We need a drive wheel unit for the small warehouse vehicle: motor and a 160 mm wheel in one assembly that bolts under the chassis. Each vehicle takes two and steers by their difference in speed, so I want one unit that fits either side. We build 200 vehicles a year, so 400 units. They run indoors with dust and the odd splash: IP54. Supply is 24 V, 400 W. Our driver gives 23 A steady and 69 A for 2 s, and reads three 5 V Hall signals. The vehicle has its own parking brake.

The chassis is a 12 mm steel plate, 300 mm wide, its underside 148 mm above the floor. The wheels stand outside its long edges on one axle line, 500 mm at most over the tyres. Each side has M8 clearance holes in two rows, 11.5 and 43.5 mm in from the edge. Measured from the axle line, the outer row is at +20, -16, -52 and -88 mm, the inner at +18 and -18. The edge has M6 threads at +4 and -71, 4.5 mm above the underside. The other side is the same pattern turned 180 degrees. Stay 25 mm off the floor and under 12 kg.

Each wheel carries 2.5 kN, 5 kN in a shock, and 1.25 kN sideways in turns. I want 1.8 m/s, 150 N of steady pull and 450 N for 2 s. Wheel bearings should last 8,000 hours of straight running at full load and speed. A worn wheel must come off with the rest of the unit still closed, and a 100 N tug on a power lead mustn't reach the windings. Aim for 650 euros works cost and 20,000 euros of tooling in all. We have our own machining, gear cutting, sheet metal, welding and paint, and regular suppliers for castings, forgings, extrusions, mouldings, rubber, electronics and heat treatment.

# The design

**What the wheel asks for**

On a 160 mm wheel, 1.8 m/s is 215 rpm. The steady pull of 150 N needs 150 x 0.08 = 12 N m, and 450 N needs 36 N m. A 400 W motor at 3,000 rpm gives about 1.3 N m, and 3.9 N m at its peak. A ratio of 12 brings that to 250 rpm, 2.09 m/s, and at an assumed 90% efficiency to 14 and 42 N m.

A gearless motor inside the wheel would be the neatest answer. At the same shear in the air gap, torque grows with the square of the gap's diameter. The motor I have in mind has a 40 mm stator bore and a 30 mm stack. A 100 mm gap gives 1.3 x (100/40)² = 8.1 N m, short of 12, so I need gears.

**Two motors under one 300 mm plate**

The obvious layout is a straight line of wheel, bearings, gearbox and motor. Each unit then has 150 mm from the plate's edge to the middle of the vehicle. The wheel bearings and their housing take 53 mm of that and the motor, with its cap and screw heads, 97 mm. Nothing is left for the gears. Moving the tyres out to the 500 mm limit frees 31 mm a side, but one planetary stage takes 29 mm and I need two stages.

So I set the motor beside the wheel axis, 80 mm along the vehicle. The second unit is turned half round, so its motor lies on the other side of the axle. The motors pass each other with 66 mm between them. Each reaches 205 mm in from its own edge, and the opposite bearing boss reaches 53 mm, which leaves 42 mm.

The offset has to be 80 mm because the 94 mm square reducer stands next to the 64 mm wide boss of the rear wheel bearing: 47 + 32 = 79, with 1 mm to spare. A single 3:1 pair across 80 mm needs a wheel gear of 120 mm pitch diameter. Its teeth would come within 19 mm of the floor, before any casing. I use a 20-tooth pinion, a 24-tooth idler and a 60-tooth gear of module 1.25. The gear is 77.5 mm over its tips and fits a case that reaches 48 mm below the axis.

The other 4:1 comes from a planetary stage: sun 24, three planets 24, ring 72, module 0.8. The pinion, idler and wheel gear see the most tooth force. At the pinion, 3.9 x 4 = 15.6 N m on a 12.5 mm radius is 1,250 N. Over 14 mm of width that bends the teeth with 1,250 / (14 x 1.25 x 0.32), about 220 MPa. Case-hardened 16MnCr5 endures about 430 MPa, or 300 in the idler, whose teeth bend both ways. The flanks see about 1,220 MPa and stand 1,500. The pinion is too small for a keyway and is cut on its own shaft.

**Keeping the wheel upright**

The tread's middle overhangs the near bearing by 40 mm, and the bearings stand 49 mm apart. At 2.5 kN the near one carries 2,500 x 89/49 = 4.5 kN, or 4.7 kN with the gear force. A 6206 with a rating of 19.5 kN would last about 4,600 hours at 250 rpm, so I take a 6207: (25.5/4.74)³ million turns is about 10,400 hours. The rear bearing carries 2.2 kN, and a 6205 lasts about 16,000 hours. To keep the overhang short, the 6207 reaches into a nose 20 mm high on the case, in the 22 mm gap behind the wheel.

The shaft is 42CrMo4. Its weakest section is the end of the keyway, on 30 mm. With a 5 kN shock and full side force together, the rear bearing pushes with 6.1 kN at 29 mm from there: 178 N m, about 78 MPa. Even tripled by the notches that is 234 MPa, and quenched and tempered 42CrMo4 endures about 400 in rotating bending.

The wheel is an iron core with a poured polyurethane tread. It sits on a 46 mm pilot and is held by six M6 screws from outside, so it comes off with the case shut. At about 10 kN each, friction holds 6 x 10,000 x 0.15 x 0.0325 = 290 N m, against 47.

**Case and chassis**

The case is 33 mm thick and its plate 11 mm. Iron would turn their 2 kg into about 5.3 kg and break the 12 kg limit, so both are aluminium. Die casting would suit the shape, but tools for two parts would take most of the tooling money at 400 sets a year. I mill both from 6061 plate. The seats that set the gear centres are bored in one set-up in each half, and two dowels line the halves up.

The chassis plate bears on a land 68 mm above the axis that runs across case, plate and boss, and its edge stands against a 10 mm lip. Tipping about that edge, a 5 kN shock and full side force make 5,000 x 0.0505 + 1,250 x 0.148 = 438 N m. The two inner M8 screws alone would need 438 / 0.0435 = 10.1 kN, and tightened to 16 kN each they hold 32.

**Motor and leads**

Winding motors isn't our trade, so I buy a frameless stator and rotor, 70 x 30 mm, and house them in a length of our own extrusion between two milled shields. The front shield is also the flange to the reducer. The reducer body is cut from square bar, so no casting tool is needed there either.

A magnet in the shaft's end faces an angle sensor on a small board, which gives the three Hall signals. It is timed to the stator after assembly, so any unit works with any driver. Three power leads of 4 square mm and five signal leads leave through one window in the rear shield. A metal saddle squeezes a rubber pad round them, and a moulded cover presses a second piece of rubber over the exit as a seal. No lead crosses a moving joint.

**Putting it together**

The wheel shaft, its bearings and its gear go into the case. The reducer is built separately and screwed to the plate from the gear side, then the idler is added. When the halves close, the dowels stand 22 mm proud and the teeth overlap by only 14 mm, so everything is in line before the gears touch. The price is that the reducer only comes off with the case open. Screws in the dowel holes jack it apart. The motor comes off with four screws from behind.

**Check against the brief**

- Supply, power and signals: met. 1.3 N m at 3,000 rpm is 408 W; three Hall signals at 5 V.
- Speed: met, 2.09 m/s.
- Pull: not shown yet. The torque gives 175 N steady and 526 N peak at the tread, if efficiency is 90%. Rolling resistance at 2% of the wheel load takes 50 N of each. If the 150 N is wanted on top of that, which is to be asked, the ratio must rise; the speed allows 13.9. The motor sheds up to 24 x 23 - 408 = 144 W, and the windings' steady temperature must be worked out. Heating at 69 A for 2 s is to be tested.
- Wheel load, shock and side force: the shaft and chassis screws hold by calculation. The rest of the load path, from the bearings to the case screws, still needs its sums and is to be tested.
- Bearing life: met, 10,400 hours at the worse bearing. This is for straight running. Constant full scrub would load the rear bearing with 4.3 kN and cut its life to about 2,300 hours, so vehicles that turn a lot will see less.
- Chassis height and holes, one unit for both sides: met.
- Width over tyres: met, 438 mm. Floor clearance: met, 32 mm without cable clips, which leaves 7 mm for them and tread wear.
- Mass: about 11 kg from the drawn volumes, to be weighed.
- Wheel change with the gears closed: met.
- IP54: to be tested. There are lip seals on the wheel and motor shafts, O-rings at the reducer, and sealant on the case's split face, the rear cap and the foot of the lead cover. The motor shell's two joints have only their metal faces and are the likeliest leak, so they need sealant too.
- Tug on a power lead: to be tested.
- Cost and tooling: not costed. Milled plate and bar stock save tooling but add machine time, so both are to be priced before release.

Weak spots I accept: the gears can be driven backward, so the unit can't hold a vehicle on a slope. One stays open: the windings have no temperature sensor and rely on the driver's overload limit. If their heat sum shows that this isn't enough, they need one. The planetary ring is quenched and tempered but not hardened after cutting, which keeps its teeth true but makes it the softest gear in the train.

design.py (build123d, millimetres) builds the pieces and their assembly, and ends with product, the parts list, where each made piece names the folder of its shop programs. Its other words: bodies: what moves as one, the first standing still; joins: how the copies of a body hold; joints: a tree, each at 0 in the pose drawn; couples: gears, screws, belts and cables; cables: drawn only; order: each copy with the way it comes from, and how far; show: about six seconds of the product at work; stands: false if it is held, hung or bolted down; mounted: what a wall, door or bench holds; planet: wheels on a carrier; part_of: the larger machine; in_place: wound, tied or threaded where it sits; yearly: how many are made in a year; spec: the ratings, loads, sizes and flows of such a product; drives: what moves each axis; tolerances: datums, sizes and fits that matter, by piece. Part 1 of 2:

FILE: design.py
"""AGV drive wheel unit: 24 V 400 W brushless motor, 4:1 planetary stage, 3:1 transfer stage, 160 mm wheel."""

import math

from build123d import *


# Each piece has its axis along z. Names that end in _AT are stations along the axes, from the gear case's outer face toward the wheel, which faces -y.

# Shop sizes
LEAD_IN = 0.5  # chamfer at seats, spigots and shaft ends
CHAMFER = 1
SLIP = 0.02  # taken off a shaft or spigot that slides in by hand
PRESS = 0.01  # k5 on a journal under a bearing's inner ring; m6 on a dowel, whose tight hole is as much under
GRIP = 0.03  # taken off a reamed or bored hole that holds an h6 pin
HUB_GRIP = 0.02  # n6 under the carrier's hub
SHRINK = 0.15  # taken off the H7 seat of the h7 stator, which it still grips when the motor is 80 K warm
CUP_GRIP = 0.015  # N6 in a gear's bore; the free needle cup is as much over
SEAT_GRIP = 0.02  # N7 in the wheel bearing's aluminium seat
SEAL_GRIP = 0.2  # a shaft seal's jacket is so much over its bore, and its lip twice that under the shaft
REGISTER_PLAY = 0.06  # f7 on the motor's pilot
SHELL_PLAY = 0.08  # taken off the shell's spigots, which the stator swells
END_PLAY = 0.2  # of the planets and the idler between their washers
FLOAT = 0.5  # behind a floating bearing
PITCH = {3: 0.5, 4: 0.7, 5: 0.8, 6: 1, 8: 1.25}  # ISO coarse threads
CLEARANCE = {3: 3.4, 4: 4.5, 5: 5.5, 6: 6.6}  # ISO 273 medium
THREAD_RUN_OUT = 4  # pitches of drilled hole under a blind thread

# Standard parts
WHEEL_BEARING = (35, 72, 17)  # 6207: bore, outside, width
TAIL_BEARING = (25, 52, 15)  # 6205
REDUCER_BEARING = (17, 40, 12)  # 6203
FRONT_BEARING = (15, 35, 11)  # 6202
SMALL_BEARING = (12, 32, 10)  # 6201
WHEEL_SEAL = (45, 62, 8)  # DIN 3760 AS, with a dust lip
MOTOR_SEAL = (15, 26, 7)  # DIN 3760 A
PLANET_NEEDLES = (8, 12, 10)  # HK0810
IDLER_NEEDLES = (10, 14, 12)  # HK1012
NEEDLE_D, CUP_WALL = 1.5, 0.5
IDLER_WASHER = (10, 24, 1)  # AS1024
FLAT_WASHER = (6.4, 12, 1.6)  # ISO 7089 M6
LOCK_WASHER = (6.4, 9.9, 1.6)  # DIN 7980 M6
WAVE_WASHER, WAVE_PRESS = (26.4, 31.6, 1.6), 0.3  # in its room, and drawn so far into the bearing that it presses
PLANET_PIN, IDLER_PIN, DOWEL = (8, 22), (10, 30), (5, 30)  # diameter, length
WHEEL_KEY = dict(width=8, height=7, length=20, in_shaft=4, in_hub=3.3)  # DIN 6885 A
CARRIER_KEY = dict(width=5, height=5, length=20, in_shaft=3, in_hub=2.3)  # DIN 6885 A
SUN_KEY = dict(width=3, height=3, length=16, in_shaft=1.8, in_hub=1.4)  # DIN 6885 A
WHEEL_CLIP = dict(groove=75, slot=2.65, thick=2.5, lug=7.8, band=6.4, hole=3, gap=9.6)  # DIN 472 72
REDUCER_CLIP = dict(groove=42.5, slot=1.85, thick=1.75, lug=5.8, band=3.9, hole=2.5, gap=7)  # DIN 472 40
FRONT_CLIP = dict(groove=37, slot=1.6, thick=1.5, lug=5.4, band=3.4, hole=2.5, gap=6.8)  # DIN 472 35
TAIL_CLIP = dict(groove=23.9, slot=1.3, thick=1.2, lug=4.4, band=3, hole=2, gap=4.2)  # DIN 471 25
CARRIER_CLIP = dict(groove=15.2, slot=1.1, thick=1, lug=3.7, band=2.2, hole=1.7, gap=3.3)  # DIN 471 16
SUN_CLIP = dict(groove=9.6, slot=1.1, thick=1, lug=3.3, band=1.8, hole=1.5, gap=2.4)  # DIN 471 10
O_RING_CORD, O_RING_GROOVE_W, O_RING_GROOVE_DEPTH = 2, 2.7, 1.5  # 25% squeeze, 78% fill
MAGNET_D, MAGNET_H = 6, 3

# Gears, 20 degree involute
PRESSURE_ANGLE = 20
BACKLASH = 0.06
TOOTH_CHAMFER = 1  # at the ends that are pushed into mesh
PLANET_MODULE, SUN_TEETH, PLANET_TEETH, RING_TEETH, PLANETS = 0.8, 24, 24, 72, 3
SPUR_MODULE, PINION_TEETH, IDLER_TEETH, GEAR_TEETH = 1.25, 20, 24, 60
PLANET_ORBIT = PLANET_MODULE * (SUN_TEETH + PLANET_TEETH) / 2
IDLER_OFFSET = SPUR_MODULE * (GEAR_TEETH + IDLER_TEETH) / 2
MOTOR_OFFSET = IDLER_OFFSET + SPUR_MODULE * (IDLER_TEETH + PINION_TEETH) / 2
RATIO = (1 + RING_TEETH / SUN_TEETH) * GEAR_TEETH / PINION_TEETH

# Wheel
WHEEL_D, WHEEL_W, WHEEL_AT = 160, 37, 22
TREAD_TAPER, TREAD_EDGE_R = 3, 2.5
RIM_D, RECESS_D, RECESS_CHAMFER = 124, 111, 2
RIM_GROOVE, RIM_GROOVE_EDGE = dict(groove=121, slot=6), 8  # two grooves key the tread against side scrub
WEB_AT, WEB_T = 38, 10
PILOT_D, PILOT_END_AT = 46, 53
WHEEL_SCREWS, WHEEL_PCD, WHEEL_TURN = 6, 65, -13.5
AXLE_HEIGHT = WHEEL_D / 2

# Gear case and gear plate
CASE_H, CASE_T, CASE_CORNER_R, PLATE_T = 96, 33, 5, 11
CASE_END, CASE_END_CHAMFER = 48, 15  # beyond the wheel axis
FLANGE_NEAR, FLANGE_EDGE, FLANGE_ROOT_R = -101, -79, 6.5
LIP_T, LIP_H = 10, 11
LIP_HOLES, LIP_COUNTERBORE = [(-71, -72.5), (4, -72.5)], (11, 5)
CHASSIS_HOLES, FOOT_HOLES, CHASSIS_THREAD = [-88, -52, -16, 20], [-18, 18], 16  # two rows of M8, in the flange's shoulder and the boss's foot
END_SCREWS = [(-110, 39), (-119.5, 0), (-110, -39)]
AXLE_SCREWS = [(x, y) for x in (-28.5, 28.5) for y in (39, -39)]
CASE_COUNTERBORE, CASE_THREAD = (11, 7), 11
DOWELS = [(-122, 19.5), (42, -19.5)]
DOWEL_DEPTH, JACK_THREAD = 8, 18  # in the plate; M6 over each dowel, where a screw forces the case open
NOSE_D, NOSE_H, NOSE_WEB_D, NOSE_WEB_T = 80, 20, 58, 2.5  # the boss round the wheel bearing, with a web between bearing and seal
GEAR_ROOM_D, GEAR_ROOM_W, GEAR_ROOM_DEPTH = 81, 38, 16  # so narrow that the split face shuts the reducer screws' holes
IDLER_PIN_DEPTH = 9  # in the case
BOSS_W, BOSS_H = 64, 19
CLIP_HOLES, CLIP_HOLE_AT, CLIP_THREAD = [-16.5, 16.5], -54.5, 8  # M4, for the vehicle's cable clips
PLATE_AT = -CASE_T
CHASSIS_Y = FLANGE_EDGE + LIP_H  # the land that bears on the chassis runs across case, plate and boss
WHEEL_SEAL_AT = NOSE_H - LEAD_IN - WHEEL_SEAL[2]
ROOM_FLOOR_AT = PLATE_AT + GEAR_ROOM_DEPTH

# Wheel shaft and transfer gears
HUB_FLANGE_D, HUB_FLANGE_T = 80, 12
GEAR_W, GEAR_BORE, GEAR_HUB_D, GEAR_HUB_L = 14, 30, 42, 9
SPACER_D = 44
SHAFT_TAIL = 3  # beyond a circlip's seat
PINION_COLLAR_D, PINION_NECK_D, CARRIER_BORE = 21, 17, 16
WHEEL_BEARING_AT = WHEEL_SEAL_AT - NOSE_WEB_T - WHEEL_BEARING[2]
GEAR_AT = PLATE_AT + IDLER_WASHER[2]
TAIL_BEARING_AT = GEAR_AT - GEAR_HUB_L - TAIL_BEARING[2]
WHEEL_KEY_AT = GEAR_AT + (GEAR_W - GEAR_HUB_L) / 2

# Reducer
FRAME, FRAME_R, REDUCER_L = 94, 8, 74
SPIGOT_D, SPIGOT_H, SPIGOT_MOUTH_D = 36, 10.5, 28  # centres the reducer in the plate
STEP_D, STEP_H, BEARING_RELIEF = 60, 3.8, (35, 1)  # the step at the spigot's foot only carries the O-ring
REDUCER_SCREW_SQUARE, REDUCER_COUNTERBORE, REDUCER_THREAD = 56, (11, 6.5), 13
RING_D, RING_W, RING_SCREWS, RING_PCD, RING_THREAD = 80, 14, 4, 70, 8
CARRIER_D, CARRIER_T, CARRIER_HUB_D, CARRIER_HUB_L, CARRIER_RECESS = 54, 10, 28, 18, (26, 6)
CARRIER_ROOM_D, CARRIER_ROOM_DEPTH = 62, 22
PLANET_ROOM_D, POST_PCD, POST_THREAD = 23, 43, 10
PLANET_WASHER = (8.2, 17, 1)  # as large as the tips of sun and ring allow
COVER_T, COUNTERSINK_D = 5, 9.2
CARRIER_PIN_DEPTH, PUSH_OUT_D = 5.5, 4  # the planet pins are shut in between carrier and cover
SUN_L, SUN_W, SUN_HUB_D, SUN_BORE, SUN_TAIL = 19, 13, 16.8, 10, 2.5  # the hub lies under the roots, so that the hob runs out
REDUCER_AT = PLATE_AT - PLATE_T
REDUCER_BEARING_AT = REDUCER_AT - REDUCER_BEARING[2]
CARRIER_AT = REDUCER_BEARING_AT - CARRIER_HUB_L - CARRIER_T  # the face that the posts stand on, and the ring's seat
CARRIER_CLIP_AT = CARRIER_AT + CARRIER_RECESS[1]
CARRIER_KEY_AT = (REDUCER_BEARING_AT + CARRIER_CLIP_AT) / 2
RING_AT = CARRIER_AT - RING_W
PLANET_W = RING_W - 2 * PLANET_WASHER[2] - END_PLAY
SUN_CLIP_AT = RING_AT + (RING_W + SUN_W) / 2
SUN_AT = SUN_CLIP_AT - SUN_L
SUN_KEY_AT = SUN_AT + SUN_L / 2

# Motor
MOTOR_FLANGE_T, FRONT_L, SHELL_L, REAR_L = 12, 20, 40, 31
MOTOR_SCREW_SQUARE, MOTOR_THREAD = 78, 11
RELIEF_R, RELIEF_EDGE_R = 7, 1.5  # the corner reliefs are centred on the flange screws
MOTOR_PILOT_H, MOTOR_MOUTH_D = 15, 19  # the pilot enters before the sun meets the planets
COVER_ROOM, SEAL_LIP_T = (58, 2), 1.5  # in the pilot's end
REGISTER_D, REGISTER_H = 76, 4  # between shell and shields
TIE_SQUARE, TIE_COUNTERBORE, TIE_THREAD = 59, (8, 9), 10
STATOR_D, STATOR_BORE, STACK_L, STATOR_SHOULDER_D, SLOTS = 70, 40, 30, 66, 12
YOKE_T, TOOTH_W, SHOE_T, SLOT_MOUTH = 4.5, 5.5, 1.6, 2
COIL_RADII, COIL_W, COIL_END, STAR_RING_T = (22, 29.5), 11, 5, 1.5
AIR_GAP, POLES, POLE_T, POLE_GAP, ROTOR_BORE, ROTOR_COLLAR_D = 0.5, 10, 3, 1.5, 18, 21
MOTOR_NECK_D, MAGNET_SEAT_D, MAGNET_SUNK = 16, 10, 1.5
FRONT_HUB_D, FRONT_ROOM_DEPTH, REAR_HUB_D, REAR_ROOM_DEPTH = 44, 12, 40, 16
SENSOR_ROOM_D, SENSOR_PASSAGE_D, BOARD_ROOM_D, BOARD_ROOM_DEPTH = 36, 24, 58, 9
BOARD_D, BOARD_T, BOARD_PCD, BOARD_HOLE_D, SENSOR_GAP = 55, 1.6, 47.5, 3.2, 2.25  # the sensor stands 0.8 into the gap
CAP_D, CAP_T, CAP_SPIGOT_H, CAP_PCD, SMALL_THREAD = 75, 3, 1.5, 67, 7
MOTOR_AT = REDUCER_AT - REDUCER_L
SHELL_FRONT_AT = MOTOR_AT - FRONT_L
SHELL_AT = SHELL_FRONT_AT - SHELL_L
MOTOR_END_AT = SHELL_AT - REAR_L
STACK_AT = SHELL_AT + (SHELL_L - STACK_L) / 2
MOTOR_SEAL_AT = MOTOR_AT + MOTOR_PILOT_H - COVER_ROOM[1] - SEAL_LIP_T - MOTOR_SEAL[2]
FRONT_BEARING_AT = MOTOR_SEAL_AT - FLOAT - FRONT_BEARING[2]
REAR_HUB_AT = SHELL_AT - 5
REAR_BEARING_AT = REAR_HUB_AT - SMALL_BEARING[2]
BOARD_AT = MOTOR_END_AT + BOARD_ROOM_DEPTH  # the board's face that carries the sensor
MOTOR_SHAFT_AT = BOARD_AT + SENSOR_GAP + MAGNET_H - MAGNET_SUNK

# Lead outlet and leads
OUTLET_L, OUTLET_W, OUTLET_H, OUTLET_BEVEL, OUTLET_WALL, OUTLET_DRAFT = 36, 46, 20, 7, 2, 1
OUTLET_SCREW_SPAN, OUTLET_POCKET, OUTLET_POCKET_R, OUTLET_TOWER_WALL = 35, 6.4, 1, 1.6
OUTLET_MOUTH_W, OUTLET_MOUTH_H = 25, 13
GROMMET_T, GROMMET_SQUEEZE = 4, 1.2  # squeezed so far at foot and top, 12% in all
CLAMP_L, CLAMP_T, CLAMP_WALL, CLAMP_ROOM = 41, 6, 2.5, (24, 14)  # the saddle over the leads
PAD_SQUEEZE = 1.5  # at foot and top, 18% in all
LEAD_HUG, SLIT = 0.85, 0.15  # a lead's hole as a share of the lead, and the cut through the holes that a finished harness is laid into
WINDOW_AT, WINDOW_L, WINDOW_W, WINDOW_R, WINDOW_DEPTH = MOTOR_END_AT + 13, 20, 26, 4.5, 23
PHASE_D, PHASE_PLACES, LEAD_HEIGHT = 3.6, (-9.5, -4.8, -0.1), 8
SIGNAL_D, SIGNAL_PITCH, SOCKET_PITCH, SIGNAL_PLACE, SIGNALS = 1.1, 1.7, 1.25, 7, 5
SOCKET_REACH, SOCKET_HEIGHT = 22, 2.2  # the mouth of the board's socket: from the axis, and behind the board
POWER_PLUG, SIGNAL_PLUG = (24, 25, 8), (15, 14, 6)  # width, length, height
LEAD_STANDOFF, LEAD_WRAP_R = 3, 21  # round the motor's lower corner
PLUG_ACROSS, POWER_PLUG_AT, SIGNAL_PLUG_AT = -45, -154, -178
OUTLET_AT = MOTOR_END_AT + OUTLET_L / 2
GROMMET_BACK = OUTLET_L / 2 - OUTLET_WALL - GROMMET_T - END_PLAY
GROMMET_AT = OUTLET_AT + GROMMET_BACK
CLAMP_BACK = GROMMET_BACK - CLAMP_T
CLAMP_AT = OUTLET_AT + CLAMP_BACK

BASE = (Align.CENTER, Align.CENTER, Align.MIN)
HUNG = (Align.CENTER, Align.CENTER, Align.MAX)


def ring_of(pcd, count, start=0):
    return [(pcd / 2 * math.cos(a), pcd / 2 * math.sin(a)) for a in (math.radians(start + k * 360 / count) for k in range(count))]


def square_of(side, x=0):
    return [(x + a * side / 2, b * side / 2) for a, b in ((1, 1), (-1, 1), (-1, -1), (1, -1))]


def tip_d(module, teeth):
    return module * (teeth + 2)


def contour(origin, *corners):
    """A closed half section as (diameter, z), from corners (diameter, station) or (diameter, station, chamfer)."""
    points = [Vector(c[0] / 2, c[1] - origin) for c in corners]
    result = []
    for k, (corner, point) in enumerate(zip(corners, points)):
        neighbours = (points[k - 1], points[(k + 1) % len(points)])
        result += [point + (n - point).normalized() * corner[2] for n in neighbours] if len(corner) > 2 else [point]
    return [(2 * p.X, p.Y) for p in result]


def half_section(points):
    return Face(Wire.make_polygon([(d / 2, 0, z) for d, z in points]))


def turned(points):
    return Solid.revolve(half_section(points), 360, Axis.Z)


def seat(d, mouth, floor):
    """The room of a bored seat, with its lead-in."""
    edge = math.copysign(LEAD_IN, floor - mouth)
    return turned([(0, mouth), (d + 2 * LEAD_IN, mouth), (d, mouth + edge), (d, floor), (0, floor)])


def groove(clip, open_d, z):
    """The room of a square groove, which starts at z."""
    return turned([(clip["groove"], z), (open_d, z), (open_d, z + clip["slot"]), (clip["groove"], z + clip["slot"])])


def tapped(d, depth):
    """The room of a blind thread that goes down from z = 0."""
    core, floor = d - PITCH[d], -depth - THREAD_RUN_OUT * PITCH[d]
    return turned([(0, 0), (d, 0), (d, -depth), (core, -depth), (core, floor), (0, floor)])


def tooth_form(module, teeth, inner_r, outer_r, thinning):
    """The corners and flank middles of the tooth that is centred on +x, as (radius, half angle) from root to tip."""
    angle = math.radians(PRESSURE_ANGLE)
    base_r = module * teeth / 2 * math.cos(angle)
    half = (math.pi * module / 2 - thinning) / (module * teeth) + math.tan(angle) - angle
    start_r = max(base_r, inner_r)
    rolls = [(r, math.acos(base_r / r)) for r in (start_r, (2 * start_r + outer_r) / 3, outer_r)]
    return [(inner_r, half)] * (inner_r < base_r) + [(r, half - math.tan(a) + a) for r, a in rolls]


def gear_face(module, teeth, internal=False):
    """An involute gear's outline; internal: the room inside a ring gear."""
    pitch_r = module * teeth / 2
    under, over, thinning = (1, 1.25, -BACKLASH) if internal else (1.25, 1, BACKLASH)
    form = tooth_form(module, teeth, pitch_r - under * module, pitch_r + over * module, thinning)
    polar = lambda r, a: (r * math.cos(a), r * math.sin(a))
    step, edges = 2 * math.pi / teeth, []
    for k in range(teeth):
        rise, fall = ([polar(r, k * step + side * a) for r, a in form] for side in (-1, 1))
        for flank in (rise, fall):
            edges += [Edge.make_line(*flank[:2])] * (len(flank) > 3) + [Edge.make_three_point_arc(*flank[-3:])]
        edges.append(Edge.make_three_point_arc(rise[-1], polar(form[-1][0], k * step), fall[-1]))
        edges.append(Edge.make_three_point_arc(fall[0], polar(form[0][0], (k + 0.5) * step), polar(form[0][0], (k + 1) * step - form[0][1])))
    return Face(Wire(edges))


def tooth_gaps(module, teeth, z):
    """What the hob takes out of a blank, seen along the axis."""
    return Face(Wire.make_circle(tip_d(module, teeth) / 2 + module), [gear_face(module, teeth).outer_wire()]).moved(Pos(0, 0, z))


def rounded_outline(corners):
    """A face from corners (x, y, radius)."""
    with BuildSketch() as outline:
        with BuildLine():
            Polyline(*[c[:2] for c in corners], close=True)
        make_face()
        for x, y, r in corners:
            if r:
                fillet(outline.vertices().sort_by_distance((x, y, 0))[0], r)
    return outline.sketch


def housing_corners(edge):
    """The outline of case and plate, whose flange reaches down to this edge."""
    top, near, far = CASE_H / 2, -MOTOR_OFFSET - CASE_H / 2, CASE_END - CASE_END_CHAMFER
    side = top - CASE_END_CHAMFER
    upper = [(CASE_END, -side), (CASE_END, side), (far, top), (near, top), (near, -top)]
    lower = [(FLANGE_NEAR, -top, FLANGE_ROOT_R), (FLANGE_NEAR, edge, 0), (far, edge, 0), (far, -top, FLANGE_ROOT_R)]
    return [(*c, CASE_CORNER_R) for c in upper] + lower


def motor_corners():
    """The motor's square section with its four corner reliefs."""
    side, flat = FRAME / 2, MOTOR_SCREW_SQUARE / 2 - RELIEF_R
    quarter = [(side, flat, RELIEF_EDGE_R), (flat, flat, RELIEF_R), (flat, side, RELIEF_EDGE_R)]
    return [(x * c - y * s, x * s + y * c, r) for c, s in ((1, 0), (0, 1), (-1, 0), (0, -1)) for x, y, r in quarter]


# Wheel and tread

TREAD_FACE = (WHEEL_D / 2, TREAD_TAPER), (WHEEL_D / 2, WHEEL_W - TREAD_TAPER)
RIM_GROOVES = RIM_GROOVE_EDGE, WHEEL_W - RIM_GROOVE_EDGE - RIM_GROOVE["slot"]


def make_tread():
    with BuildPart() as tread:
        with BuildSketch(Plane.XZ) as section:
            Polygon((RIM_D / 2, 0), *TREAD_FACE, (RIM_D / 2, WHEEL_W), align=None)
            fillet(section.vertices().group_by(Axis.X)[-1], TREAD_EDGE_R)
        revolve(axis=Axis.Z)
        add([groove(RIM_GROOVE, RIM_D, z) for z in RIM_GROOVES])
    return tread.part


CORE_SECTION = contour(
    WHEEL_AT,
    (PILOT_D, WEB_AT, LEAD_IN), (RECESS_D, WEB_AT, RECESS_CHAMFER), (RECESS_D, WHEEL_AT, LEAD_IN), (RIM_D, WHEEL_AT),
    (RIM_D, WHEEL_AT + WHEEL_W), (RECESS_D, WHEEL_AT + WHEEL_W, LEAD_IN), (RECESS_D, WEB_AT + WEB_T, RECESS_CHAMFER), (PILOT_D, WEB_AT + WEB_T, LEAD_IN),
)


def make_wheel_core():
    with BuildPart() as core:
        revolve(half_section(CORE_SECTION), Axis.Z)
        add([groove(RIM_GROOVE, WHEEL_D, z) for z in RIM_GROOVES], mode=Mode.SUBTRACT)
        with PolarLocations(WHEEL_PCD / 2, WHEEL_SCREWS):
            Hole(CLEARANCE[6] / 2)
    return core.part


# Transfer stage

WHEEL_SHAFT_AT = TAIL_BEARING_AT - SHAFT_TAIL
HUB_FLANGE_AT = WEB_AT - HUB_FLANGE_T
WHEEL_SHOULDER_AT = WHEEL_BEARING_AT + WHEEL_BEARING[2]
WHEEL_SHAFT_SECTION = contour(
    WHEEL_SHAFT_AT,
    (0, WHEEL_SHAFT_AT), (TAIL_BEARING[0] + PRESS, WHEEL_SHAFT_AT, LEAD_IN), (TAIL_BEARING[0] + PRESS, GEAR_AT - GEAR_HUB_L + FLOAT),
    (GEAR_BORE - SLIP, GEAR_AT - GEAR_HUB_L + FLOAT, LEAD_IN), (GEAR_BORE - SLIP, GEAR_AT + GEAR_W + CHAMFER),
    (WHEEL_BEARING[0] + PRESS, GEAR_AT + GEAR_W + CHAMFER, CHAMFER), (WHEEL_BEARING[0] + PRESS, WHEEL_SHOULDER_AT),
    (WHEEL_SEAL[0], WHEEL_SHOULDER_AT, CHAMFER), (WHEEL_SEAL[0], HUB_FLANGE_AT, 2 * CHAMFER),
    (HUB_FLANGE_D, HUB_FLANGE_AT, CHAMFER), (HUB_FLANGE_D, WEB_AT, LEAD_IN),
    (PILOT_D - SLIP, WEB_AT), (PILOT_D - SLIP, PILOT_END_AT, CHAMFER), (0, PILOT_END_AT),
)
TAIL_GROOVE_Z = SHAFT_TAIL - TAIL_CLIP["slot"]


def make_wheel_shaft():
    with BuildPart() as shaft:
        revolve(half_section(WHEEL_SHAFT_SECTION), Axis.Z)
        add(groove(TAIL_CLIP, GEAR_BORE, TAIL_GROOVE_Z), mode=Mode.SUBTRACT)
        with BuildSketch(Plane.YZ.offset(GEAR_BORE / 2 - WHEEL_KEY["in_shaft"])):
            with Locations((0, WHEEL_KEY_AT - WHEEL_SHAFT_AT)):
                SlotOverall(WHEEL_KEY["length"], WHEEL_KEY["width"], rotation=90)
        extrude(amount=WHEEL_KEY["height"], mode=Mode.SUBTRACT)
        with PolarLocations(WHEEL_PCD / 2, WHEEL_SCREWS):
            Hole(6 / 2)  # M6
    return shaft.part


GEAR_HUB_AT = GEAR_AT - GEAR_HUB_L
WHEEL_GEAR_SECTION = contour(
    GEAR_HUB_AT,
    (GEAR_BORE, GEAR_HUB_AT, LEAD_IN), (GEAR_HUB_D, GEAR_HUB_AT, LEAD_IN), (GEAR_HUB_D, GEAR_AT, CHAMFER), (tip_d(SPUR_MODULE, GEAR_TEETH), GEAR_AT, TOOTH_CHAMFER),
    (tip_d(SPUR_MODULE, GEAR_TEETH), GEAR_AT + GEAR_W), (GEAR_BORE, GEAR_AT + GEAR_W, LEAD_IN),
)


def make_wheel_gear():
    with BuildPart() as gear:
        revolve(half_section(WHEEL_GEAR_SECTION), Axis.Z)
        extrude(tooth_gaps(SPUR_MODULE, GEAR_TEETH, GEAR_HUB_L), GEAR_W, dir=(0, 0, 1), mode=Mode.SUBTRACT)
        Box(GEAR_BORE / 2 + WHEEL_KEY["in_hub"], WHEEL_KEY["width"], GEAR_HUB_L + GEAR_W, align=(Align.MIN, Align.CENTER, Align.MIN), mode=Mode.SUBTRACT)
    return gear.part


def sleeve_section(bore, d, length, outer_chamfer=()):
    return contour(0, (bore, 0, LEAD_IN), (d, 0, *outer_chamfer), (d, length, *outer_chamfer), (bore, length, LEAD_IN))


SPACER_SECTION = sleeve_section(WHEEL_BEARING[0] + 0.2, SPACER_D, WHEEL_BEARING_AT - GEAR_AT - GEAR_W, (LEAD_IN,))
IDLER_SECTION = sleeve_section(IDLER_NEEDLES[1] - CUP_GRIP, tip_d(SPUR_MODULE, IDLER_TEETH), GEAR_W - END_PLAY, (TOOTH_CHAMFER,))


def make_spacer():
    with BuildPart() as spacer:
        revolve(half_section(SPACER_SECTION), Axis.Z)
    return spacer.part


def make_idler():
    with BuildPart() as idler:
        revolve(half_section(IDLER_SECTION), Axis.Z)
        extrude(tooth_gaps(SPUR_MODULE, IDLER_TEETH, 0), GEAR_W, dir=(0, 0, 1), mode=Mode.SUBTRACT)
    return idler.part


PINION_SHAFT_AT = CARRIER_CLIP_AT - SHAFT_TAIL
PINION_END_AT = ROOM_FLOOR_AT + SMALL_BEARING[2]
PINION_SECTION = contour(
    PINION_SHAFT_AT,
    (0, PINION_SHAFT_AT), (CARRIER_BORE + HUB_GRIP, PINION_SHAFT_AT, LEAD_IN), (CARRIER_BORE + HUB_GRIP, REDUCER_BEARING_AT),
    (REDUCER_BEARING[0] + PRESS, REDUCER_BEARING_AT + CHAMFER), (REDUCER_BEARING[0] + PRESS, REDUCER_AT),
    (PINION_COLLAR_D, REDUCER_AT), (PINION_COLLAR_D, GEAR_AT), (tip_d(SPUR_MODULE, PINION_TEETH), GEAR_AT),
    (tip_d(SPUR_MODULE, PINION_TEETH), GEAR_AT + GEAR_W, TOOTH_CHAMFER), (PINION_NECK_D, GEAR_AT + GEAR_W), (PINION_NECK_D, ROOM_FLOOR_AT),
    (SMALL_BEARING[0] + PRESS, ROOM_FLOOR_AT), (SMALL_BEARING[0] + PRESS, PINION_END_AT, LEAD_IN), (0, PINION_END_AT),
)
CARRIER_GROOVE_Z = SHAFT_TAIL - CARRIER_CLIP["slot"]


def make_pinion_shaft():
    with BuildPart() as shaft:
        revolve(half_section(PINION_SECTION), Axis.Z)
        extrude(tooth_gaps(SPUR_MODULE, PINION_TEETH, GEAR_AT - PINION_SHAFT_AT), GEAR_W, dir=(0, 0, 1), mode=Mode.SUBTRACT)
        add(groove(CARRIER_CLIP, PINION_COLLAR_D, CARRIER_GROOVE_Z), mode=Mode.SUBTRACT)
        with BuildSketch(Plane.YZ.offset(CARRIER_BORE / 2 - CARRIER_KEY["in_shaft"])):
            with Locations((0, CARRIER_KEY_AT - PINION_SHAFT_AT)):
                SlotOverall(CARRIER_KEY["length"], CARRIER_KEY["width"], rotation=90)
        extrude(amount=CARRIER_KEY["height"], mode=Mode.SUBTRACT)
    return shaft.part


WHEEL_GROOVE_AT = WHEEL_BEARING_AT - WHEEL_CLIP["slot"]
CHASSIS_Z = -(CASE_T + LIP_T) / 2


def make_gear_case():
    """Origin: the wheel axis on the outer face; the motor axis lies toward -x, the chassis flange toward -y."""
    with BuildPart() as case:
        extrude(rounded_outline(housing_corners(FLANGE_EDGE)), CASE_T, dir=(0, 0, -1))
        Cylinder(NOSE_D / 2, NOSE_H, align=BASE)
        chamfer(case.edges().sort_by(Axis.Z)[-1], CHAMFER)
        with Locations((0, CHASSIS_Y, -LIP_T)):  # the rebate takes the edge of the chassis plate
            Box(3 * MOTOR_OFFSET, LIP_H, CASE_T, align=(Align.CENTER, Align.MAX, Align.MAX), mode=Mode.SUBTRACT)
        with BuildSketch(Plane.XY.offset(PLATE_AT)):  # room for the three gears
            Circle(GEAR_ROOM_D / 2)
            with Locations((-MOTOR_OFFSET / 2, 0)):
                SlotCenterToCenter(MOTOR_OFFSET, GEAR_ROOM_W)
        extrude(amount=GEAR_ROOM_DEPTH, mode=Mode.SUBTRACT)
        add(seat(WHEEL_BEARING[1] - SEAT_GRIP, ROOM_FLOOR_AT, WHEEL_SHOULDER_AT), mode=Mode.SUBTRACT)
        add(groove(WHEEL_CLIP, WHEEL_SEAL[1], WHEEL_GROOVE_AT), mode=Mode.SUBTRACT)
        add(seat(WHEEL_SEAL[1], NOSE_H, WHEEL_SEAL_AT), mode=Mode.SUBTRACT)
        Hole(NOSE_WEB_D / 2)
        with Locations((-IDLER_OFFSET, 0)):
            add(seat(IDLER_PIN[0] + SLIP, ROOM_FLOOR_AT, ROOM_FLOOR_AT + IDLER_PIN_DEPTH), mode=Mode.SUBTRACT)
        with Locations((-MOTOR_OFFSET, 0)):
            add(seat(SMALL_BEARING[1], ROOM_FLOOR_AT, PINION_END_AT + FLOAT), mode=Mode.SUBTRACT)
        with Locations(*END_SCREWS, *AXLE_SCREWS):
            CounterBoreHole(CLEARANCE[6] / 2, CASE_COUNTERBORE[0] / 2, CASE_COUNTERBORE[1])
        with Locations(*LIP_HOLES):
            Hole(CLEARANCE[6] / 2)
            add(seat(LIP_COUNTERBORE[0], 0, -LIP_COUNTERBORE[1]), mode=Mode.SUBTRACT)
        with Locations(*DOWELS):
            add(seat(DOWEL[0] + PRESS + SLIP, PLATE_AT, 0), mode=Mode.SUBTRACT)
            add(seat(6, 0, -JACK_THREAD), mode=Mode.SUBTRACT)  # M6
        with Locations(*[Location((x, CHASSIS_Y, CHASSIS_Z), (90, 0, 0)) for x in CHASSIS_HOLES]):
            add(tapped(8, CHASSIS_THREAD), mode=Mode.SUBTRACT)
    return case.part


TAIL_SEAT_Z = TAIL_BEARING_AT - FLOAT - PLATE_AT
TAIL_ROOM_D, TAIL_ROOM_Z = 44, WHEEL_SHAFT_AT - CHAMFER - PLATE_AT  # round the circlip
PLATE_PIN_DEPTH = IDLER_PIN[1] - IDLER_PIN_DEPTH - GEAR_ROOM_DEPTH + FLOAT
STEP_ROOM_D, STEP_ROOM_DEPTH, PLATE_GROOVE_D = STEP_D + 2 * END_PLAY, STEP_H + END_PLAY, STEP_D + 2 * O_RING_GROOVE_W
BOSS_L, BOSS_Y, FOOT_Z = CASE_H / 2 - CHASSIS_Y, (CASE_H / 2 + CHASSIS_Y) / 2, -PLATE_T - BOSS_H / 2
REDUCER_SCREWS = square_of(REDUCER_SCREW_SQUARE, -MOTOR_OFFSET)


def make_gear_plate():
    """Origin: the wheel axis on the split face."""
    with BuildPart() as plate:
        extrude(rounded_outline(housing_corners(CHASSIS_Y)), PLATE_T, dir=(0, 0, -1))
        with BuildSketch(Plane.XY.offset(-PLATE_T)):
            with Locations((0, BOSS_Y)):
                RectangleRounded(BOSS_W, BOSS_L, CASE_CORNER_R)
        extrude(amount=-BOSS_H)
        add(seat(TAIL_BEARING[1], 0, TAIL_SEAT_Z), mode=Mode.SUBTRACT)
        Hole(TAIL_ROOM_D / 2, -TAIL_ROOM_Z)
        with Locations((-IDLER_OFFSET, 0)):
            add(seat(IDLER_PIN[0] - GRIP, 0, -PLATE_PIN_DEPTH), mode=Mode.SUBTRACT)
        with Locations((-MOTOR_OFFSET, 0)):
            add(seat(SPIGOT_D, STEP_ROOM_DEPTH - PLATE_T, 0), mode=Mode.SUBTRACT)
        with Locations((-MOTOR_OFFSET, 0, -PLATE_T)):
            Cylinder(STEP_ROOM_D / 2, STEP_ROOM_DEPTH, align=BASE, mode=Mode.SUBTRACT)
            Cylinder(PLATE_GROOVE_D / 2, O_RING_GROOVE_DEPTH, align=BASE, mode=Mode.SUBTRACT)
        with Locations(*REDUCER_SCREWS):
            CounterBoreHole(CLEARANCE[6] / 2, REDUCER_COUNTERBORE[0] / 2, REDUCER_COUNTERBORE[1])
        with Locations(*END_SCREWS):
            Hole(6 / 2)  # M6
        with Locations(*AXLE_SCREWS):
            add(tapped(6, CASE_THREAD), mode=Mode.SUBTRACT)
        with Locations(*DOWELS):
            add(seat(DOWEL[0] - PRESS, 0, -DOWEL_DEPTH), mode=Mode.SUBTRACT)
        with Locations(*[Location((x, CASE_H / 2, CLIP_HOLE_AT - PLATE_AT), (-90, 0, 0)) for x in CLIP_HOLES]):
            add([tapped(4, CLIP_THREAD), seat(4, 0, -CLIP_THREAD)], mode=Mode.SUBTRACT)
        with Locations(*[Location((x, CHASSIS_Y, FOOT_Z), (90, 0, 0)) for x in FOOT_HOLES]):
            add(tapped(8, CHASSIS_THREAD), mode=Mode.SUBTRACT)
    return plate.part


# Planetary reducer

CARRIER_ROOM_AT = CARRIER_AT + CARRIER_ROOM_DEPTH
MOTOR_GROOVE_D, MOTOR_GROOVE_AT = RING_D + 2 * O_RING_GROOVE_W, MOTOR_AT + O_RING_GROOVE_DEPTH
REDUCER_ROOM = contour(
    MOTOR_AT,
    (0, MOTOR_AT), (MOTOR_GROOVE_D, MOTOR_AT), (MOTOR_GROOVE_D, MOTOR_GROOVE_AT), (RING_D, MOTOR_GROOVE_AT, LEAD_IN), (RING_D, CARRIER_AT),
    (CARRIER_ROOM_D, CARRIER_AT), (CARRIER_ROOM_D, CARRIER_ROOM_AT), (REDUCER_BEARING[1], CARRIER_ROOM_AT, LEAD_IN), (REDUCER_BEARING[1], REDUCER_AT),
    (BEARING_RELIEF[0], REDUCER_AT), (BEARING_RELIEF[0], REDUCER_AT + BEARING_RELIEF[1]), (SPIGOT_MOUTH_D, REDUCER_AT + BEARING_RELIEF[1]),
    (SPIGOT_MOUTH_D, REDUCER_AT + SPIGOT_H), (0, REDUCER_AT + SPIGOT_H),
)
REDUCER_GROOVE_Z = REDUCER_BEARING_AT - REDUCER_CLIP["slot"] - MOTOR_AT


def make_reducer_body():
    """Origin: the middle of the face that the motor is screwed to."""
    with BuildPart() as body:
        with BuildSketch():
            RectangleRounded(FRAME, FRAME, FRAME_R)
        extrude(amount=REDUCER_L)
        Cylinder(STEP_D / 2, REDUCER_L + STEP_H, align=BASE)
        chamfer(body.edges().sort_by(Axis.Z)[-1], LEAD_IN)
        Cylinder((SPIGOT_D - SLIP) / 2, REDUCER_L + SPIGOT_H, align=BASE)
        chamfer(body.edges().sort_by(Axis.Z)[-1], LEAD_IN)
        revolve(half_section(REDUCER_ROOM), Axis.Z, mode=Mode.SUBTRACT)
        add(groove(REDUCER_CLIP, SPIGOT_MOUTH_D, REDUCER_GROOVE_Z), mode=Mode.SUBTRACT)
        with Locations(*[(x, y, REDUCER_L) for x, y in square_of(REDUCER_SCREW_SQUARE)]):
            add(tapped(6, REDUCER_THREAD), mode=Mode.SUBTRACT)
        with Locations(*[Location((x, y, 0), (180, 0, 0)) for x, y in square_of(MOTOR_SCREW_SQUARE)]):
            add(tapped(5, MOTOR_THREAD), mode=Mode.SUBTRACT)
        with Locations(*[Location((x, y, CARRIER_AT - MOTOR_AT), (180, 0, 0)) for x, y in ring_of(RING_PCD, RING_SCREWS)]):
            add(tapped(4, RING_THREAD), mode=Mode.SUBTRACT)
    return body.part


RING_SECTION = contour(0, (PLANET_MODULE * (RING_TEETH - 2), 0), (RING_D - SLIP, 0, LEAD_IN), (RING_D - SLIP, RING_W, CHAMFER), (PLANET_MODULE * (RING_TEETH - 2), RING_W))


def make_ring_gear():
    with BuildPart() as ring:
        revolve(half_section(RING_SECTION), Axis.Z)
        extrude(gear_face(PLANET_MODULE, RING_TEETH, internal=True), RING_W, dir=(0, 0, 1), mode=Mode.SUBTRACT)
        with PolarLocations(RING_PCD / 2, RING_SCREWS):
            Hole(CLEARANCE[4] / 2)
    return ring.part


PLANET_SECTION = sleeve_section(PLANET_NEEDLES[1] - CUP_GRIP, tip_d(PLANET_MODULE, PLANET_TEETH), PLANET_W, (TOOTH_CHAMFER,))


def make_planet():
    with BuildPart() as planet:
        revolve(half_section(PLANET_SECTION), Axis.Z)
        extrude(tooth_gaps(PLANET_MODULE, PLANET_TEETH, 0), PLANET_W, dir=(0, 0, 1), mode=Mode.SUBTRACT)
    return planet.part


def make_planet_washer():
    bore, outside, thick = PLANET_WASHER
    with BuildPart() as washer:
        Cylinder(outside / 2, thick, align=BASE)
        Hole(bore / 2)
    return washer.part


PLANET_PLACES = ring_of(2 * PLANET_ORBIT, PLANETS)
POST_PLACES = ring_of(POST_PCD, PLANETS, 180 / PLANETS)
CARRIER_SECTION = contour(
    RING_AT,
    (CARRIER_RECESS[0], RING_AT), (CARRIER_D, RING_AT), (CARRIER_D, CARRIER_AT + CARRIER_T, LEAD_IN), (CARRIER_HUB_D, CARRIER_AT + CARRIER_T, CHAMFER),
    (CARRIER_HUB_D, REDUCER_BEARING_AT, 2 * CHAMFER), (CARRIER_BORE, REDUCER_BEARING_AT, LEAD_IN), (CARRIER_BORE, CARRIER_CLIP_AT), (CARRIER_RECESS[0], CARRIER_CLIP_AT),
)


def make_carrier():
    """Origin: the axis at the tops of the three posts."""
    with BuildPart() as carrier:
        revolve(half_section(CARRIER_SECTION), Axis.Z)
        with Locations(*PLANET_PLACES):  # the planets' windows leave a post between each two
            Cylinder(PLANET_ROOM_D / 2, RING_W, align=BASE, mode=Mode.SUBTRACT)
            Cylinder((PLANET_PIN[0] - GRIP) / 2, RING_W + CARRIER_PIN_DEPTH, align=BASE, mode=Mode.SUBTRACT)
            Hole(PUSH_OUT_D / 2)
        with Locations(*[Location((x, y, 0), (180, 0, 0)) for x, y in POST_PLACES]):
            add(tapped(4, POST_THREAD), mode=Mode.SUBTRACT)
        Box(CARRIER_BORE / 2 + CARRIER_KEY["in_hub"], CARRIER_KEY["width"], REDUCER_BEARING_AT - RING_AT, align=(Align.MIN, Align.CENTER, Align.MIN), mode=Mode.SUBTRACT)
    return carrier.part


COVER_PIN_DEPTH = PLANET_PIN[1] - CARRIER_PIN_DEPTH - RING_W + FLOAT
COVER_SECTION = sleeve_section(PLANET_ROOM_D, CARRIER_D, COVER_T, (LEAD_IN,))


def make_carrier_cover():
    with BuildPart() as cover:
        revolve(half_section(COVER_SECTION), Axis.Z)
        with Locations(*[(x, y, COVER_T) for x, y in PLANET_PLACES]):
            Hole((PLANET_PIN[0] + SLIP) / 2, COVER_PIN_DEPTH)
        with Locations(*[Location((x, y, 0), (180, 0, 0)) for x, y in POST_PLACES]):
            CounterSinkHole(CLEARANCE[4] / 2, COUNTERSINK_D / 2, counter_sink_angle=90)
    return cover.part


SUN_SECTION = contour(
    0,
    (SUN_BORE, 0, LEAD_IN), (tip_d(PLANET_MODULE, SUN_TEETH), 0, TOOTH_CHAMFER), (tip_d(PLANET_MODULE, SUN_TEETH), SUN_W),
    (SUN_HUB_D, SUN_W), (SUN_HUB_D, SUN_L, LEAD_IN), (SUN_BORE, SUN_L, LEAD_IN),
)


def make_sun_gear():
    """Origin: the axis at the end that enters the planets. The keyway lies under a tooth."""
    with BuildPart() as sun:
        revolve(half_section(SUN_SECTION), Axis.Z)
        extrude(tooth_gaps(PLANET_MODULE, SUN_TEETH, 0), SUN_W, dir=(0, 0, 1), mode=Mode.SUBTRACT)
        Box(SUN_BORE / 2 + SUN_KEY["in_hub"], SUN_KEY["width"], SUN_L, align=(Align.MIN, Align.CENTER, Align.MIN), mode=Mode.SUBTRACT)
    return sun.part


# Motor

TIE_PLACES = square_of(TIE_SQUARE)
REGISTER_DEPTH = REGISTER_H + END_PLAY
MOTOR_PILOT_D = RING_D - REGISTER_PLAY
FRONT_HUB_Z = REGISTER_DEPTH
FRONT_SEAT_Z = FRONT_BEARING_AT + FRONT_BEARING[2] - SHELL_FRONT_AT
FRONT_GROOVE_Z = FRONT_BEARING_AT - FRONT_CLIP["slot"] - SHELL_FRONT_AT
FRONT_LIP_Z = MOTOR_SEAL_AT + MOTOR_SEAL[2] - SHELL_FRONT_AT


def make_front_shield():
    """Origin: the middle of the face that meets the shell. Its flange is the adapter to the reducer."""
    with BuildPart() as shield:
        extrude(rounded_outline(motor_corners()), FRONT_L, dir=(0, 0, 1))
        with BuildSketch(Plane.XY.offset(FRONT_L)):
            RectangleRounded(FRAME, FRAME, FRAME_R)
        extrude(amount=-MOTOR_FLANGE_T)
        with Locations((0, 0, FRONT_L)):
            Cylinder(MOTOR_PILOT_D / 2, MOTOR_PILOT_H, align=BASE)
        chamfer(shield.edges().sort_by(Axis.Z)[-1], LEAD_IN)
        with Locations((0, 0, FRONT_L + MOTOR_PILOT_H)):
            Hole(COVER_ROOM[0] / 2, COVER_ROOM[1])
        add(seat(REGISTER_D, 0, REGISTER_DEPTH), mode=Mode.SUBTRACT)
        Cylinder(STATOR_D / 2, FRONT_ROOM_DEPTH, align=BASE, mode=Mode.SUBTRACT)
        with Locations((0, 0, FRONT_HUB_Z)):
            Cylinder(FRONT_HUB_D / 2, FRONT_ROOM_DEPTH, align=BASE)
        add(seat(FRONT_BEARING[1], FRONT_HUB_Z, FRONT_SEAT_Z), mode=Mode.SUBTRACT)
        add(groove(FRONT_CLIP, MOTOR_SEAL[1], FRONT_GROOVE_Z), mode=Mode.SUBTRACT)  # this bearing locates the rotor both ways
        add(seat(MOTOR_SEAL[1], FRONT_SEAT_Z, FRONT_LIP_Z), mode=Mode.SUBTRACT)
        Hole(MOTOR_MOUTH_D / 2)
        with Locations(*square_of(MOTOR_SCREW_SQUARE)):
            Hole(CLEARANCE[5] / 2)
        with Locations(*[Location((x, y, 0), (180, 0, 0)) for x, y in TIE_PLACES]):
            add(tapped(4, TIE_THREAD), mode=Mode.SUBTRACT)
    return shield.part


STATOR_SEAT_D = STATOR_D - SHRINK
STATOR_SEAT_Z = STACK_AT + STACK_L - SHELL_AT


def make_motor_shell():
    """Origin: the middle of the face that meets the rear shield."""
    with BuildPart() as shell:
        extrude(rounded_outline(motor_corners()), SHELL_L, dir=(0, 0, 1))
        with Locations((0, 0, -REGISTER_H)):
            Cylinder((REGISTER_D - SHELL_PLAY) / 2, SHELL_L + 2 * REGISTER_H, align=BASE)
        rims = shell.edges().sort_by(Axis.Z)
        chamfer([rims[0], rims[-1]], LEAD_IN)
        add(seat(STATOR_SEAT_D, -REGISTER_H, STATOR_SEAT_Z), mode=Mode.SUBTRACT)
        Hole(STATOR_SHOULDER_D / 2)
        with Locations(*TIE_PLACES):
            Hole(CLEARANCE[4] / 2)
    return shell.part


REAR_HUB_Z = REAR_HUB_AT - SHELL_AT
REAR_SEAT_Z = REAR_BEARING_AT - WAVE_WASHER[2] - SHELL_AT
SENSOR_ROOM_DEPTH = BOARD_ROOM_DEPTH + 2.5
BOARD_HOLES, CAP_HOLES = ring_of(BOARD_PCD, 3), ring_of(CAP_PCD, 3)
OUTLET_SCREWS = (-OUTLET_SCREW_SPAN / 2, OUTLET_SCREW_SPAN / 2)
SIDE_THREADS = [(station, y) for station in (OUTLET_AT, CLAMP_AT + CLAMP_T / 2) for y in OUTLET_SCREWS]  # for the outlet and the lead clamp


def make_rear_shield():
    """Origin: the middle of the face that meets the shell; the leads leave toward -x."""
    with BuildPart() as shield:
        extrude(rounded_outline(motor_corners()), REAR_L, dir=(0, 0, -1))
        add(seat(REGISTER_D, 0, -REGISTER_DEPTH), mode=Mode.SUBTRACT)
        Cylinder(STATOR_D / 2, REAR_ROOM_DEPTH, align=HUNG, mode=Mode.SUBTRACT)
        with Locations((0, 0, REAR_HUB_Z)):
            Cylinder(REAR_HUB_D / 2, REAR_ROOM_DEPTH, align=HUNG)
        add(seat(SMALL_BEARING[1], REAR_HUB_Z, REAR_SEAT_Z), mode=Mode.SUBTRACT)
        Hole(SENSOR_PASSAGE_D / 2)
        back = Location((0, 0, -REAR_L), (180, 0, 0))
        with Locations(back):
            Hole(BOARD_ROOM_D / 2, BOARD_ROOM_DEPTH)
            Hole(SENSOR_ROOM_D / 2, SENSOR_ROOM_DEPTH)
            with Locations(*BOARD_HOLES):
                Hole(3 / 2)  # M3
            with Locations(*CAP_HOLES):
                add(tapped(3, SMALL_THREAD), mode=Mode.SUBTRACT)
            with Locations(*TIE_PLACES):
                CounterBoreHole(CLEARANCE[4] / 2, TIE_COUNTERBORE[0] / 2, TIE_COUNTERBORE[1])
        with BuildSketch(Plane.YZ.offset(-FRAME / 2)):  # one window opens both the winding room and the board room
            with Locations((0, WINDOW_AT - SHELL_AT)):
                RectangleRounded(WINDOW_W, WINDOW_L, WINDOW_R)
        extrude(amount=WINDOW_DEPTH, mode=Mode.SUBTRACT)
        with Locations(*[Location((-FRAME / 2, y, station - SHELL_AT), (0, -90, 0)) for station, y in SIDE_THREADS]):
            add(tapped(3, SMALL_THREAD + 1), mode=Mode.SUBTRACT)
    return shield.part


MOTOR_SHAFT_END_AT = SUN_CLIP_AT + SUN_TAIL
MOTOR_SHAFT_SECTION = contour(
    MOTOR_SHAFT_AT,
    (MAGNET_D + 0.1, MOTOR_SHAFT_AT), (MAGNET_SEAT_D, MOTOR_SHAFT_AT), (MAGNET_SEAT_D, REAR_BEARING_AT - FLOAT), (SMALL_BEARING[0] + PRESS, REAR_BEARING_AT - FLOAT, LEAD_IN),
    (SMALL_BEARING[0] + PRESS, REAR_HUB_AT), (MOTOR_NECK_D, REAR_HUB_AT), (MOTOR_NECK_D, STACK_AT), (ROTOR_BORE - 0.03, STACK_AT, LEAD_IN),
    (ROTOR_BORE - 0.03, STACK_AT + STACK_L), (ROTOR_COLLAR_D, STACK_AT + STACK_L), (ROTOR_COLLAR_D, FRONT_BEARING_AT), (FRONT_BEARING[0] + PRESS, FRONT_BEARING_AT),
    (FRONT_BEARING[0] + PRESS, SUN_AT, CHAMFER), (SUN_BORE + PRESS, SUN_AT), (SUN_BORE + PRESS, MOTOR_SHAFT_END_AT, LEAD_IN),
    (0, MOTOR_SHAFT_END_AT), (0, MOTOR_SHAFT_AT + MAGNET_SUNK), (MAGNET_D + 0.1, MOTOR_SHAFT_AT + MAGNET_SUNK),
)
SUN_GROOVE_Z = SUN_CLIP_AT - MOTOR_SHAFT_AT

def make_motor_shaft():
    with BuildPart() as shaft:
        revolve(half_section(MOTOR_SHAFT_SECTION), Axis.Z)
        add(groove(SUN_CLIP, SUN_HUB_D, SUN_GROOVE_Z), mode=Mode.SUBTRACT)
        with BuildSketch(Plane.YZ.offset(SUN_BORE / 2 - SUN_KEY["in_shaft"])):
            with Locations((0, SUN_KEY_AT - MOTOR_SHAFT_AT)):
                SlotOverall(SUN_KEY["length"], SUN_KEY["width"], rotation=90)
        extrude(amount=SUN_KEY["height"], mode=Mode.SUBTRACT)
    return shaft.part


def make_stator_stack():
    with BuildPart() as stack:
        with BuildSketch():
            Circle(STATOR_D / 2)
            Circle(STATOR_D / 2 - YOKE_T, mode=Mode.SUBTRACT)
            Circle(STATOR_BORE / 2 + SHOE_T)
            with PolarLocations(STATOR_BORE / 2, SLOTS):
                Rectangle((STATOR_D - STATOR_BORE - YOKE_T) / 2, TOOTH_W, align=(Align.MIN, Align.CENTER))
            with PolarLocations(STATOR_BORE / 2, SLOTS, 180 / SLOTS):
                Rectangle(3 * SHOE_T, SLOT_MOUTH, mode=Mode.SUBTRACT)
            Circle(STATOR_BORE / 2, mode=Mode.SUBTRACT)
        extrude(amount=STACK_L)
    return stack.part


def make_stator_windings():
    inner, outer = COIL_RADII
    with BuildPart() as coil:
        with BuildSketch(Plane.YZ.offset(inner)):
            with Locations((0, STACK_L / 2)):
                RectangleRounded(COIL_W, STACK_L + 2 * COIL_END, COIL_END - 1)
                Rectangle(TOOTH_W, STACK_L, mode=Mode.SUBTRACT)
        extrude(amount=outer - inner)
    with BuildPart() as windings:
        with PolarLocations(0, SLOTS):
            add(coil.part)
        with BuildSketch(Plane.XY.offset(-COIL_END)):  # the ring that joins the coils into three phases
            Circle(outer + 2)
            Circle(inner + 2, mode=Mode.SUBTRACT)
        extrude(amount=-STAR_RING_T)
    return windings.part


def make_rotor():
    outer = STATOR_BORE / 2 - AIR_GAP
    with BuildPart() as rotor:
        with BuildSketch():
            Circle(outer)
            with PolarLocations(outer, POLES):  # between the magnets
                Rectangle(2 * POLE_T, POLE_GAP, mode=Mode.SUBTRACT)
            Circle(ROTOR_BORE / 2, mode=Mode.SUBTRACT)
        extrude(amount=STACK_L)
    return rotor.part


def make_feedback_board():
    with BuildPart() as board:
        Cylinder(BOARD_D / 2, BOARD_T, align=BASE)
        with Locations(*BOARD_HOLES):
            Hole(BOARD_HOLE_D / 2)
    return board.part


CAP_SECTION = contour(
    0,
    (0, 0), (CAP_D, 0, CHAMFER), (CAP_D, CAP_T), (BOARD_ROOM_D - 0.2, CAP_T), (BOARD_ROOM_D - 0.2, CAP_T + CAP_SPIGOT_H, LEAD_IN), (0, CAP_T + CAP_SPIGOT_H),
)


def make_rear_cap():
    with BuildPart() as cap:
        revolve(half_section(CAP_SECTION), Axis.Z)
        with Locations(*CAP_HOLES):
            Hole(CLEARANCE[3] / 2)
    return cap.part


def outlet_form(inset):
    """The outlet's drafted and bevelled block, made smaller by inset on its sides and top."""
    with BuildPart() as form:
        with BuildSketch():
            Rectangle(OUTLET_L - 2 * inset, OUTLET_W - 2 * inset)
        extrude(amount=OUTLET_H - inset, taper=OUTLET_DRAFT)
        chamfer(form.edges().group_by(Axis.Z)[-1].filter_by(Axis.X), OUTLET_BEVEL - 0.6 * inset)
    return form.part


def make_lead_outlet():
    """Origin: the middle of its foot; x runs toward the wheel, z away from the motor."""
    with BuildPart() as room:
        add(outlet_form(OUTLET_WALL))
        with BuildSketch():  # screw towers
            with Locations(*[(0, y) for y in OUTLET_SCREWS]):
                RectangleRounded(OUTLET_POCKET + 2 * OUTLET_TOWER_WALL, OUTLET_POCKET + 2 * OUTLET_TOWER_WALL, OUTLET_POCKET_R + OUTLET_TOWER_WALL)
        extrude(amount=OUTLET_H, taper=-OUTLET_DRAFT / 2, mode=Mode.SUBTRACT)
        with BuildSketch(Plane.YZ.offset(GROMMET_BACK)):  # the mouth is open at the foot, so the wired motor takes it from above
            Trapezoid(OUTLET_MOUTH_W, OUTLET_MOUTH_H, 90 - 3 * OUTLET_DRAFT, align=(Align.CENTER, Align.MIN))
        extrude(amount=OUTLET_L / 2 - GROMMET_BACK)
    with BuildPart() as outlet:
        add(outlet_form(0))
        add(room.part, mode=Mode.SUBTRACT)
        with BuildSketch(Plane.XY.offset(OUTLET_WALL)):
            with Locations(*[(0, y) for y in OUTLET_SCREWS]):
                RectangleRounded(OUTLET_POCKET, OUTLET_POCKET, OUTLET_POCKET_R)
        extrude(amount=OUTLET_H, taper=-OUTLET_DRAFT / 2, mode=Mode.SUBTRACT)
        with Locations(*[(0, y) for y in OUTLET_SCREWS]):
            Hole(CLEARANCE[3] / 2)
    return outlet.part


SIGNAL_PLACES = [SIGNAL_PLACE + (k - SIGNALS // 2) * SIGNAL_PITCH for k in range(SIGNALS)]
LEAD_HOLES = [(x, round(LEAD_HUG * d, 1)) for d, places in ((PHASE_D, PHASE_PLACES), (SIGNAL_D, SIGNAL_PLACES)) for x in places]


def lead_ways():
    """A tight hole for each lead, and the slit that opens them from one side."""
    with BuildSketch() as ways:
        for x, d in LEAD_HOLES:
            with Locations((x, LEAD_HEIGHT)):
                Circle(d / 2)
        with Locations((SIGNAL_PLACES[-1], LEAD_HEIGHT)):
            Rectangle(OUTLET_W, SLIT, align=(Align.MAX, Align.CENTER))
    return ways.sketch


def grommet_outline():
    with BuildSketch() as outline:
        with Locations((0, -GROMMET_SQUEEZE)):
            Trapezoid(OUTLET_W - 2 * OUTLET_WALL + END_PLAY, OUTLET_H - OUTLET_WALL + 2 * GROMMET_SQUEEZE, 90 - OUTLET_DRAFT, align=(Align.CENTER, Align.MIN))
        chamfer(outline.vertices().group_by(Axis.Y)[-1], OUTLET_BEVEL - 0.6 * OUTLET_WALL)
    return outline.sketch


def make_lead_grommet():
    """Origin: on the back face, level with the motor's side. Drawn free: the outlet's screws squeeze it onto the motor and round the leads."""
    with BuildPart() as grommet:
        extrude(grommet_outline(), GROMMET_T)
        extrude(lead_ways(), GROMMET_T, mode=Mode.SUBTRACT)
    return grommet.part


PAD_CORNERS = [(side * CLAMP_ROOM[0] / 2, y) for side, y in ((1, -PAD_SQUEEZE), (1, CLAMP_ROOM[1] + PAD_SQUEEZE), (-1, CLAMP_ROOM[1] + PAD_SQUEEZE), (-1, -PAD_SQUEEZE))]


def make_clamp_pad():
    """Origin: on the back face, level with the motor's side. Drawn free: the lead clamp squeezes it round the leads."""
    with BuildPart() as pad:
        with BuildSketch():
            Polygon(*PAD_CORNERS, align=None)
        extrude(amount=CLAMP_T)
        extrude(lead_ways(), CLAMP_T, mode=Mode.SUBTRACT)
    return pad.part


def clamp_corners():
    inner, outer, top = CLAMP_ROOM[0] / 2, CLAMP_ROOM[0] / 2 + CLAMP_WALL, CLAMP_ROOM[1] + CLAMP_WALL
    half = [(inner, CLAMP_ROOM[1]), (inner, 0), (CLAMP_L / 2, 0), (CLAMP_L / 2, CLAMP_WALL), (outer, CLAMP_WALL), (outer, top)]
    return half + [(-x, y) for x, y in half[::-1]]


def make_lead_clamp():
    """A saddle that takes the pull on the leads into the rear shield and backs the grommet. Origin: on the back face, between its feet."""
    with BuildPart() as clamp:
        with BuildSketch():
            Polygon(*clamp_corners(), align=None)
        extrude(amount=CLAMP_T)
        with Locations(*[Location((x, CLAMP_WALL, CLAMP_T / 2), (-90, 0, 0)) for x in OUTLET_SCREWS]):
            Hole(CLEARANCE[3] / 2)
    return clamp.part


# Bought parts


def make_inner_ring(bore, outside, width):
    with BuildPart() as ring:
        shoulder = bore + 0.32 * (outside - bore)
        revolve(half_section(contour(0, (bore, 0, LEAD_IN), (shoulder, 0), (shoulder, width), (bore, width, LEAD_IN))), Axis.Z)
    return ring.part


def make_outer_ring(bore, outside, width):
    """One solid with the balls and the two seals, which lie a little under the faces"""
    inner, rim, sunk = bore + 0.32 * (outside - bore) + 0.1, outside - 0.3 * (outside - bore), 0.3
    with BuildPart() as ring:
        section = contour(0, (inner, sunk), (rim, sunk), (rim, 0), (outside, 0, LEAD_IN), (outside, width, LEAD_IN), (rim, width), (rim, width - sunk), (inner, width - sunk))
        revolve(half_section(section), Axis.Z)
    return ring.part


def make_needle_cup(bore, outside, width):
    with BuildPart() as cup:
        Cylinder((outside + CUP_GRIP) / 2, width)
        fillet(cup.edges().filter_by(GeomType.CIRCLE), 0.8 * CUP_WALL)
        Cylinder(outside / 2 - CUP_WALL, width - 2 * CUP_WALL, mode=Mode.SUBTRACT)
        Cylinder(bore / 2 + 0.2 * NEEDLE_D, width, mode=Mode.SUBTRACT)  # the lips keep the cage in
    return Pos(0, 0, width / 2) * cup.part
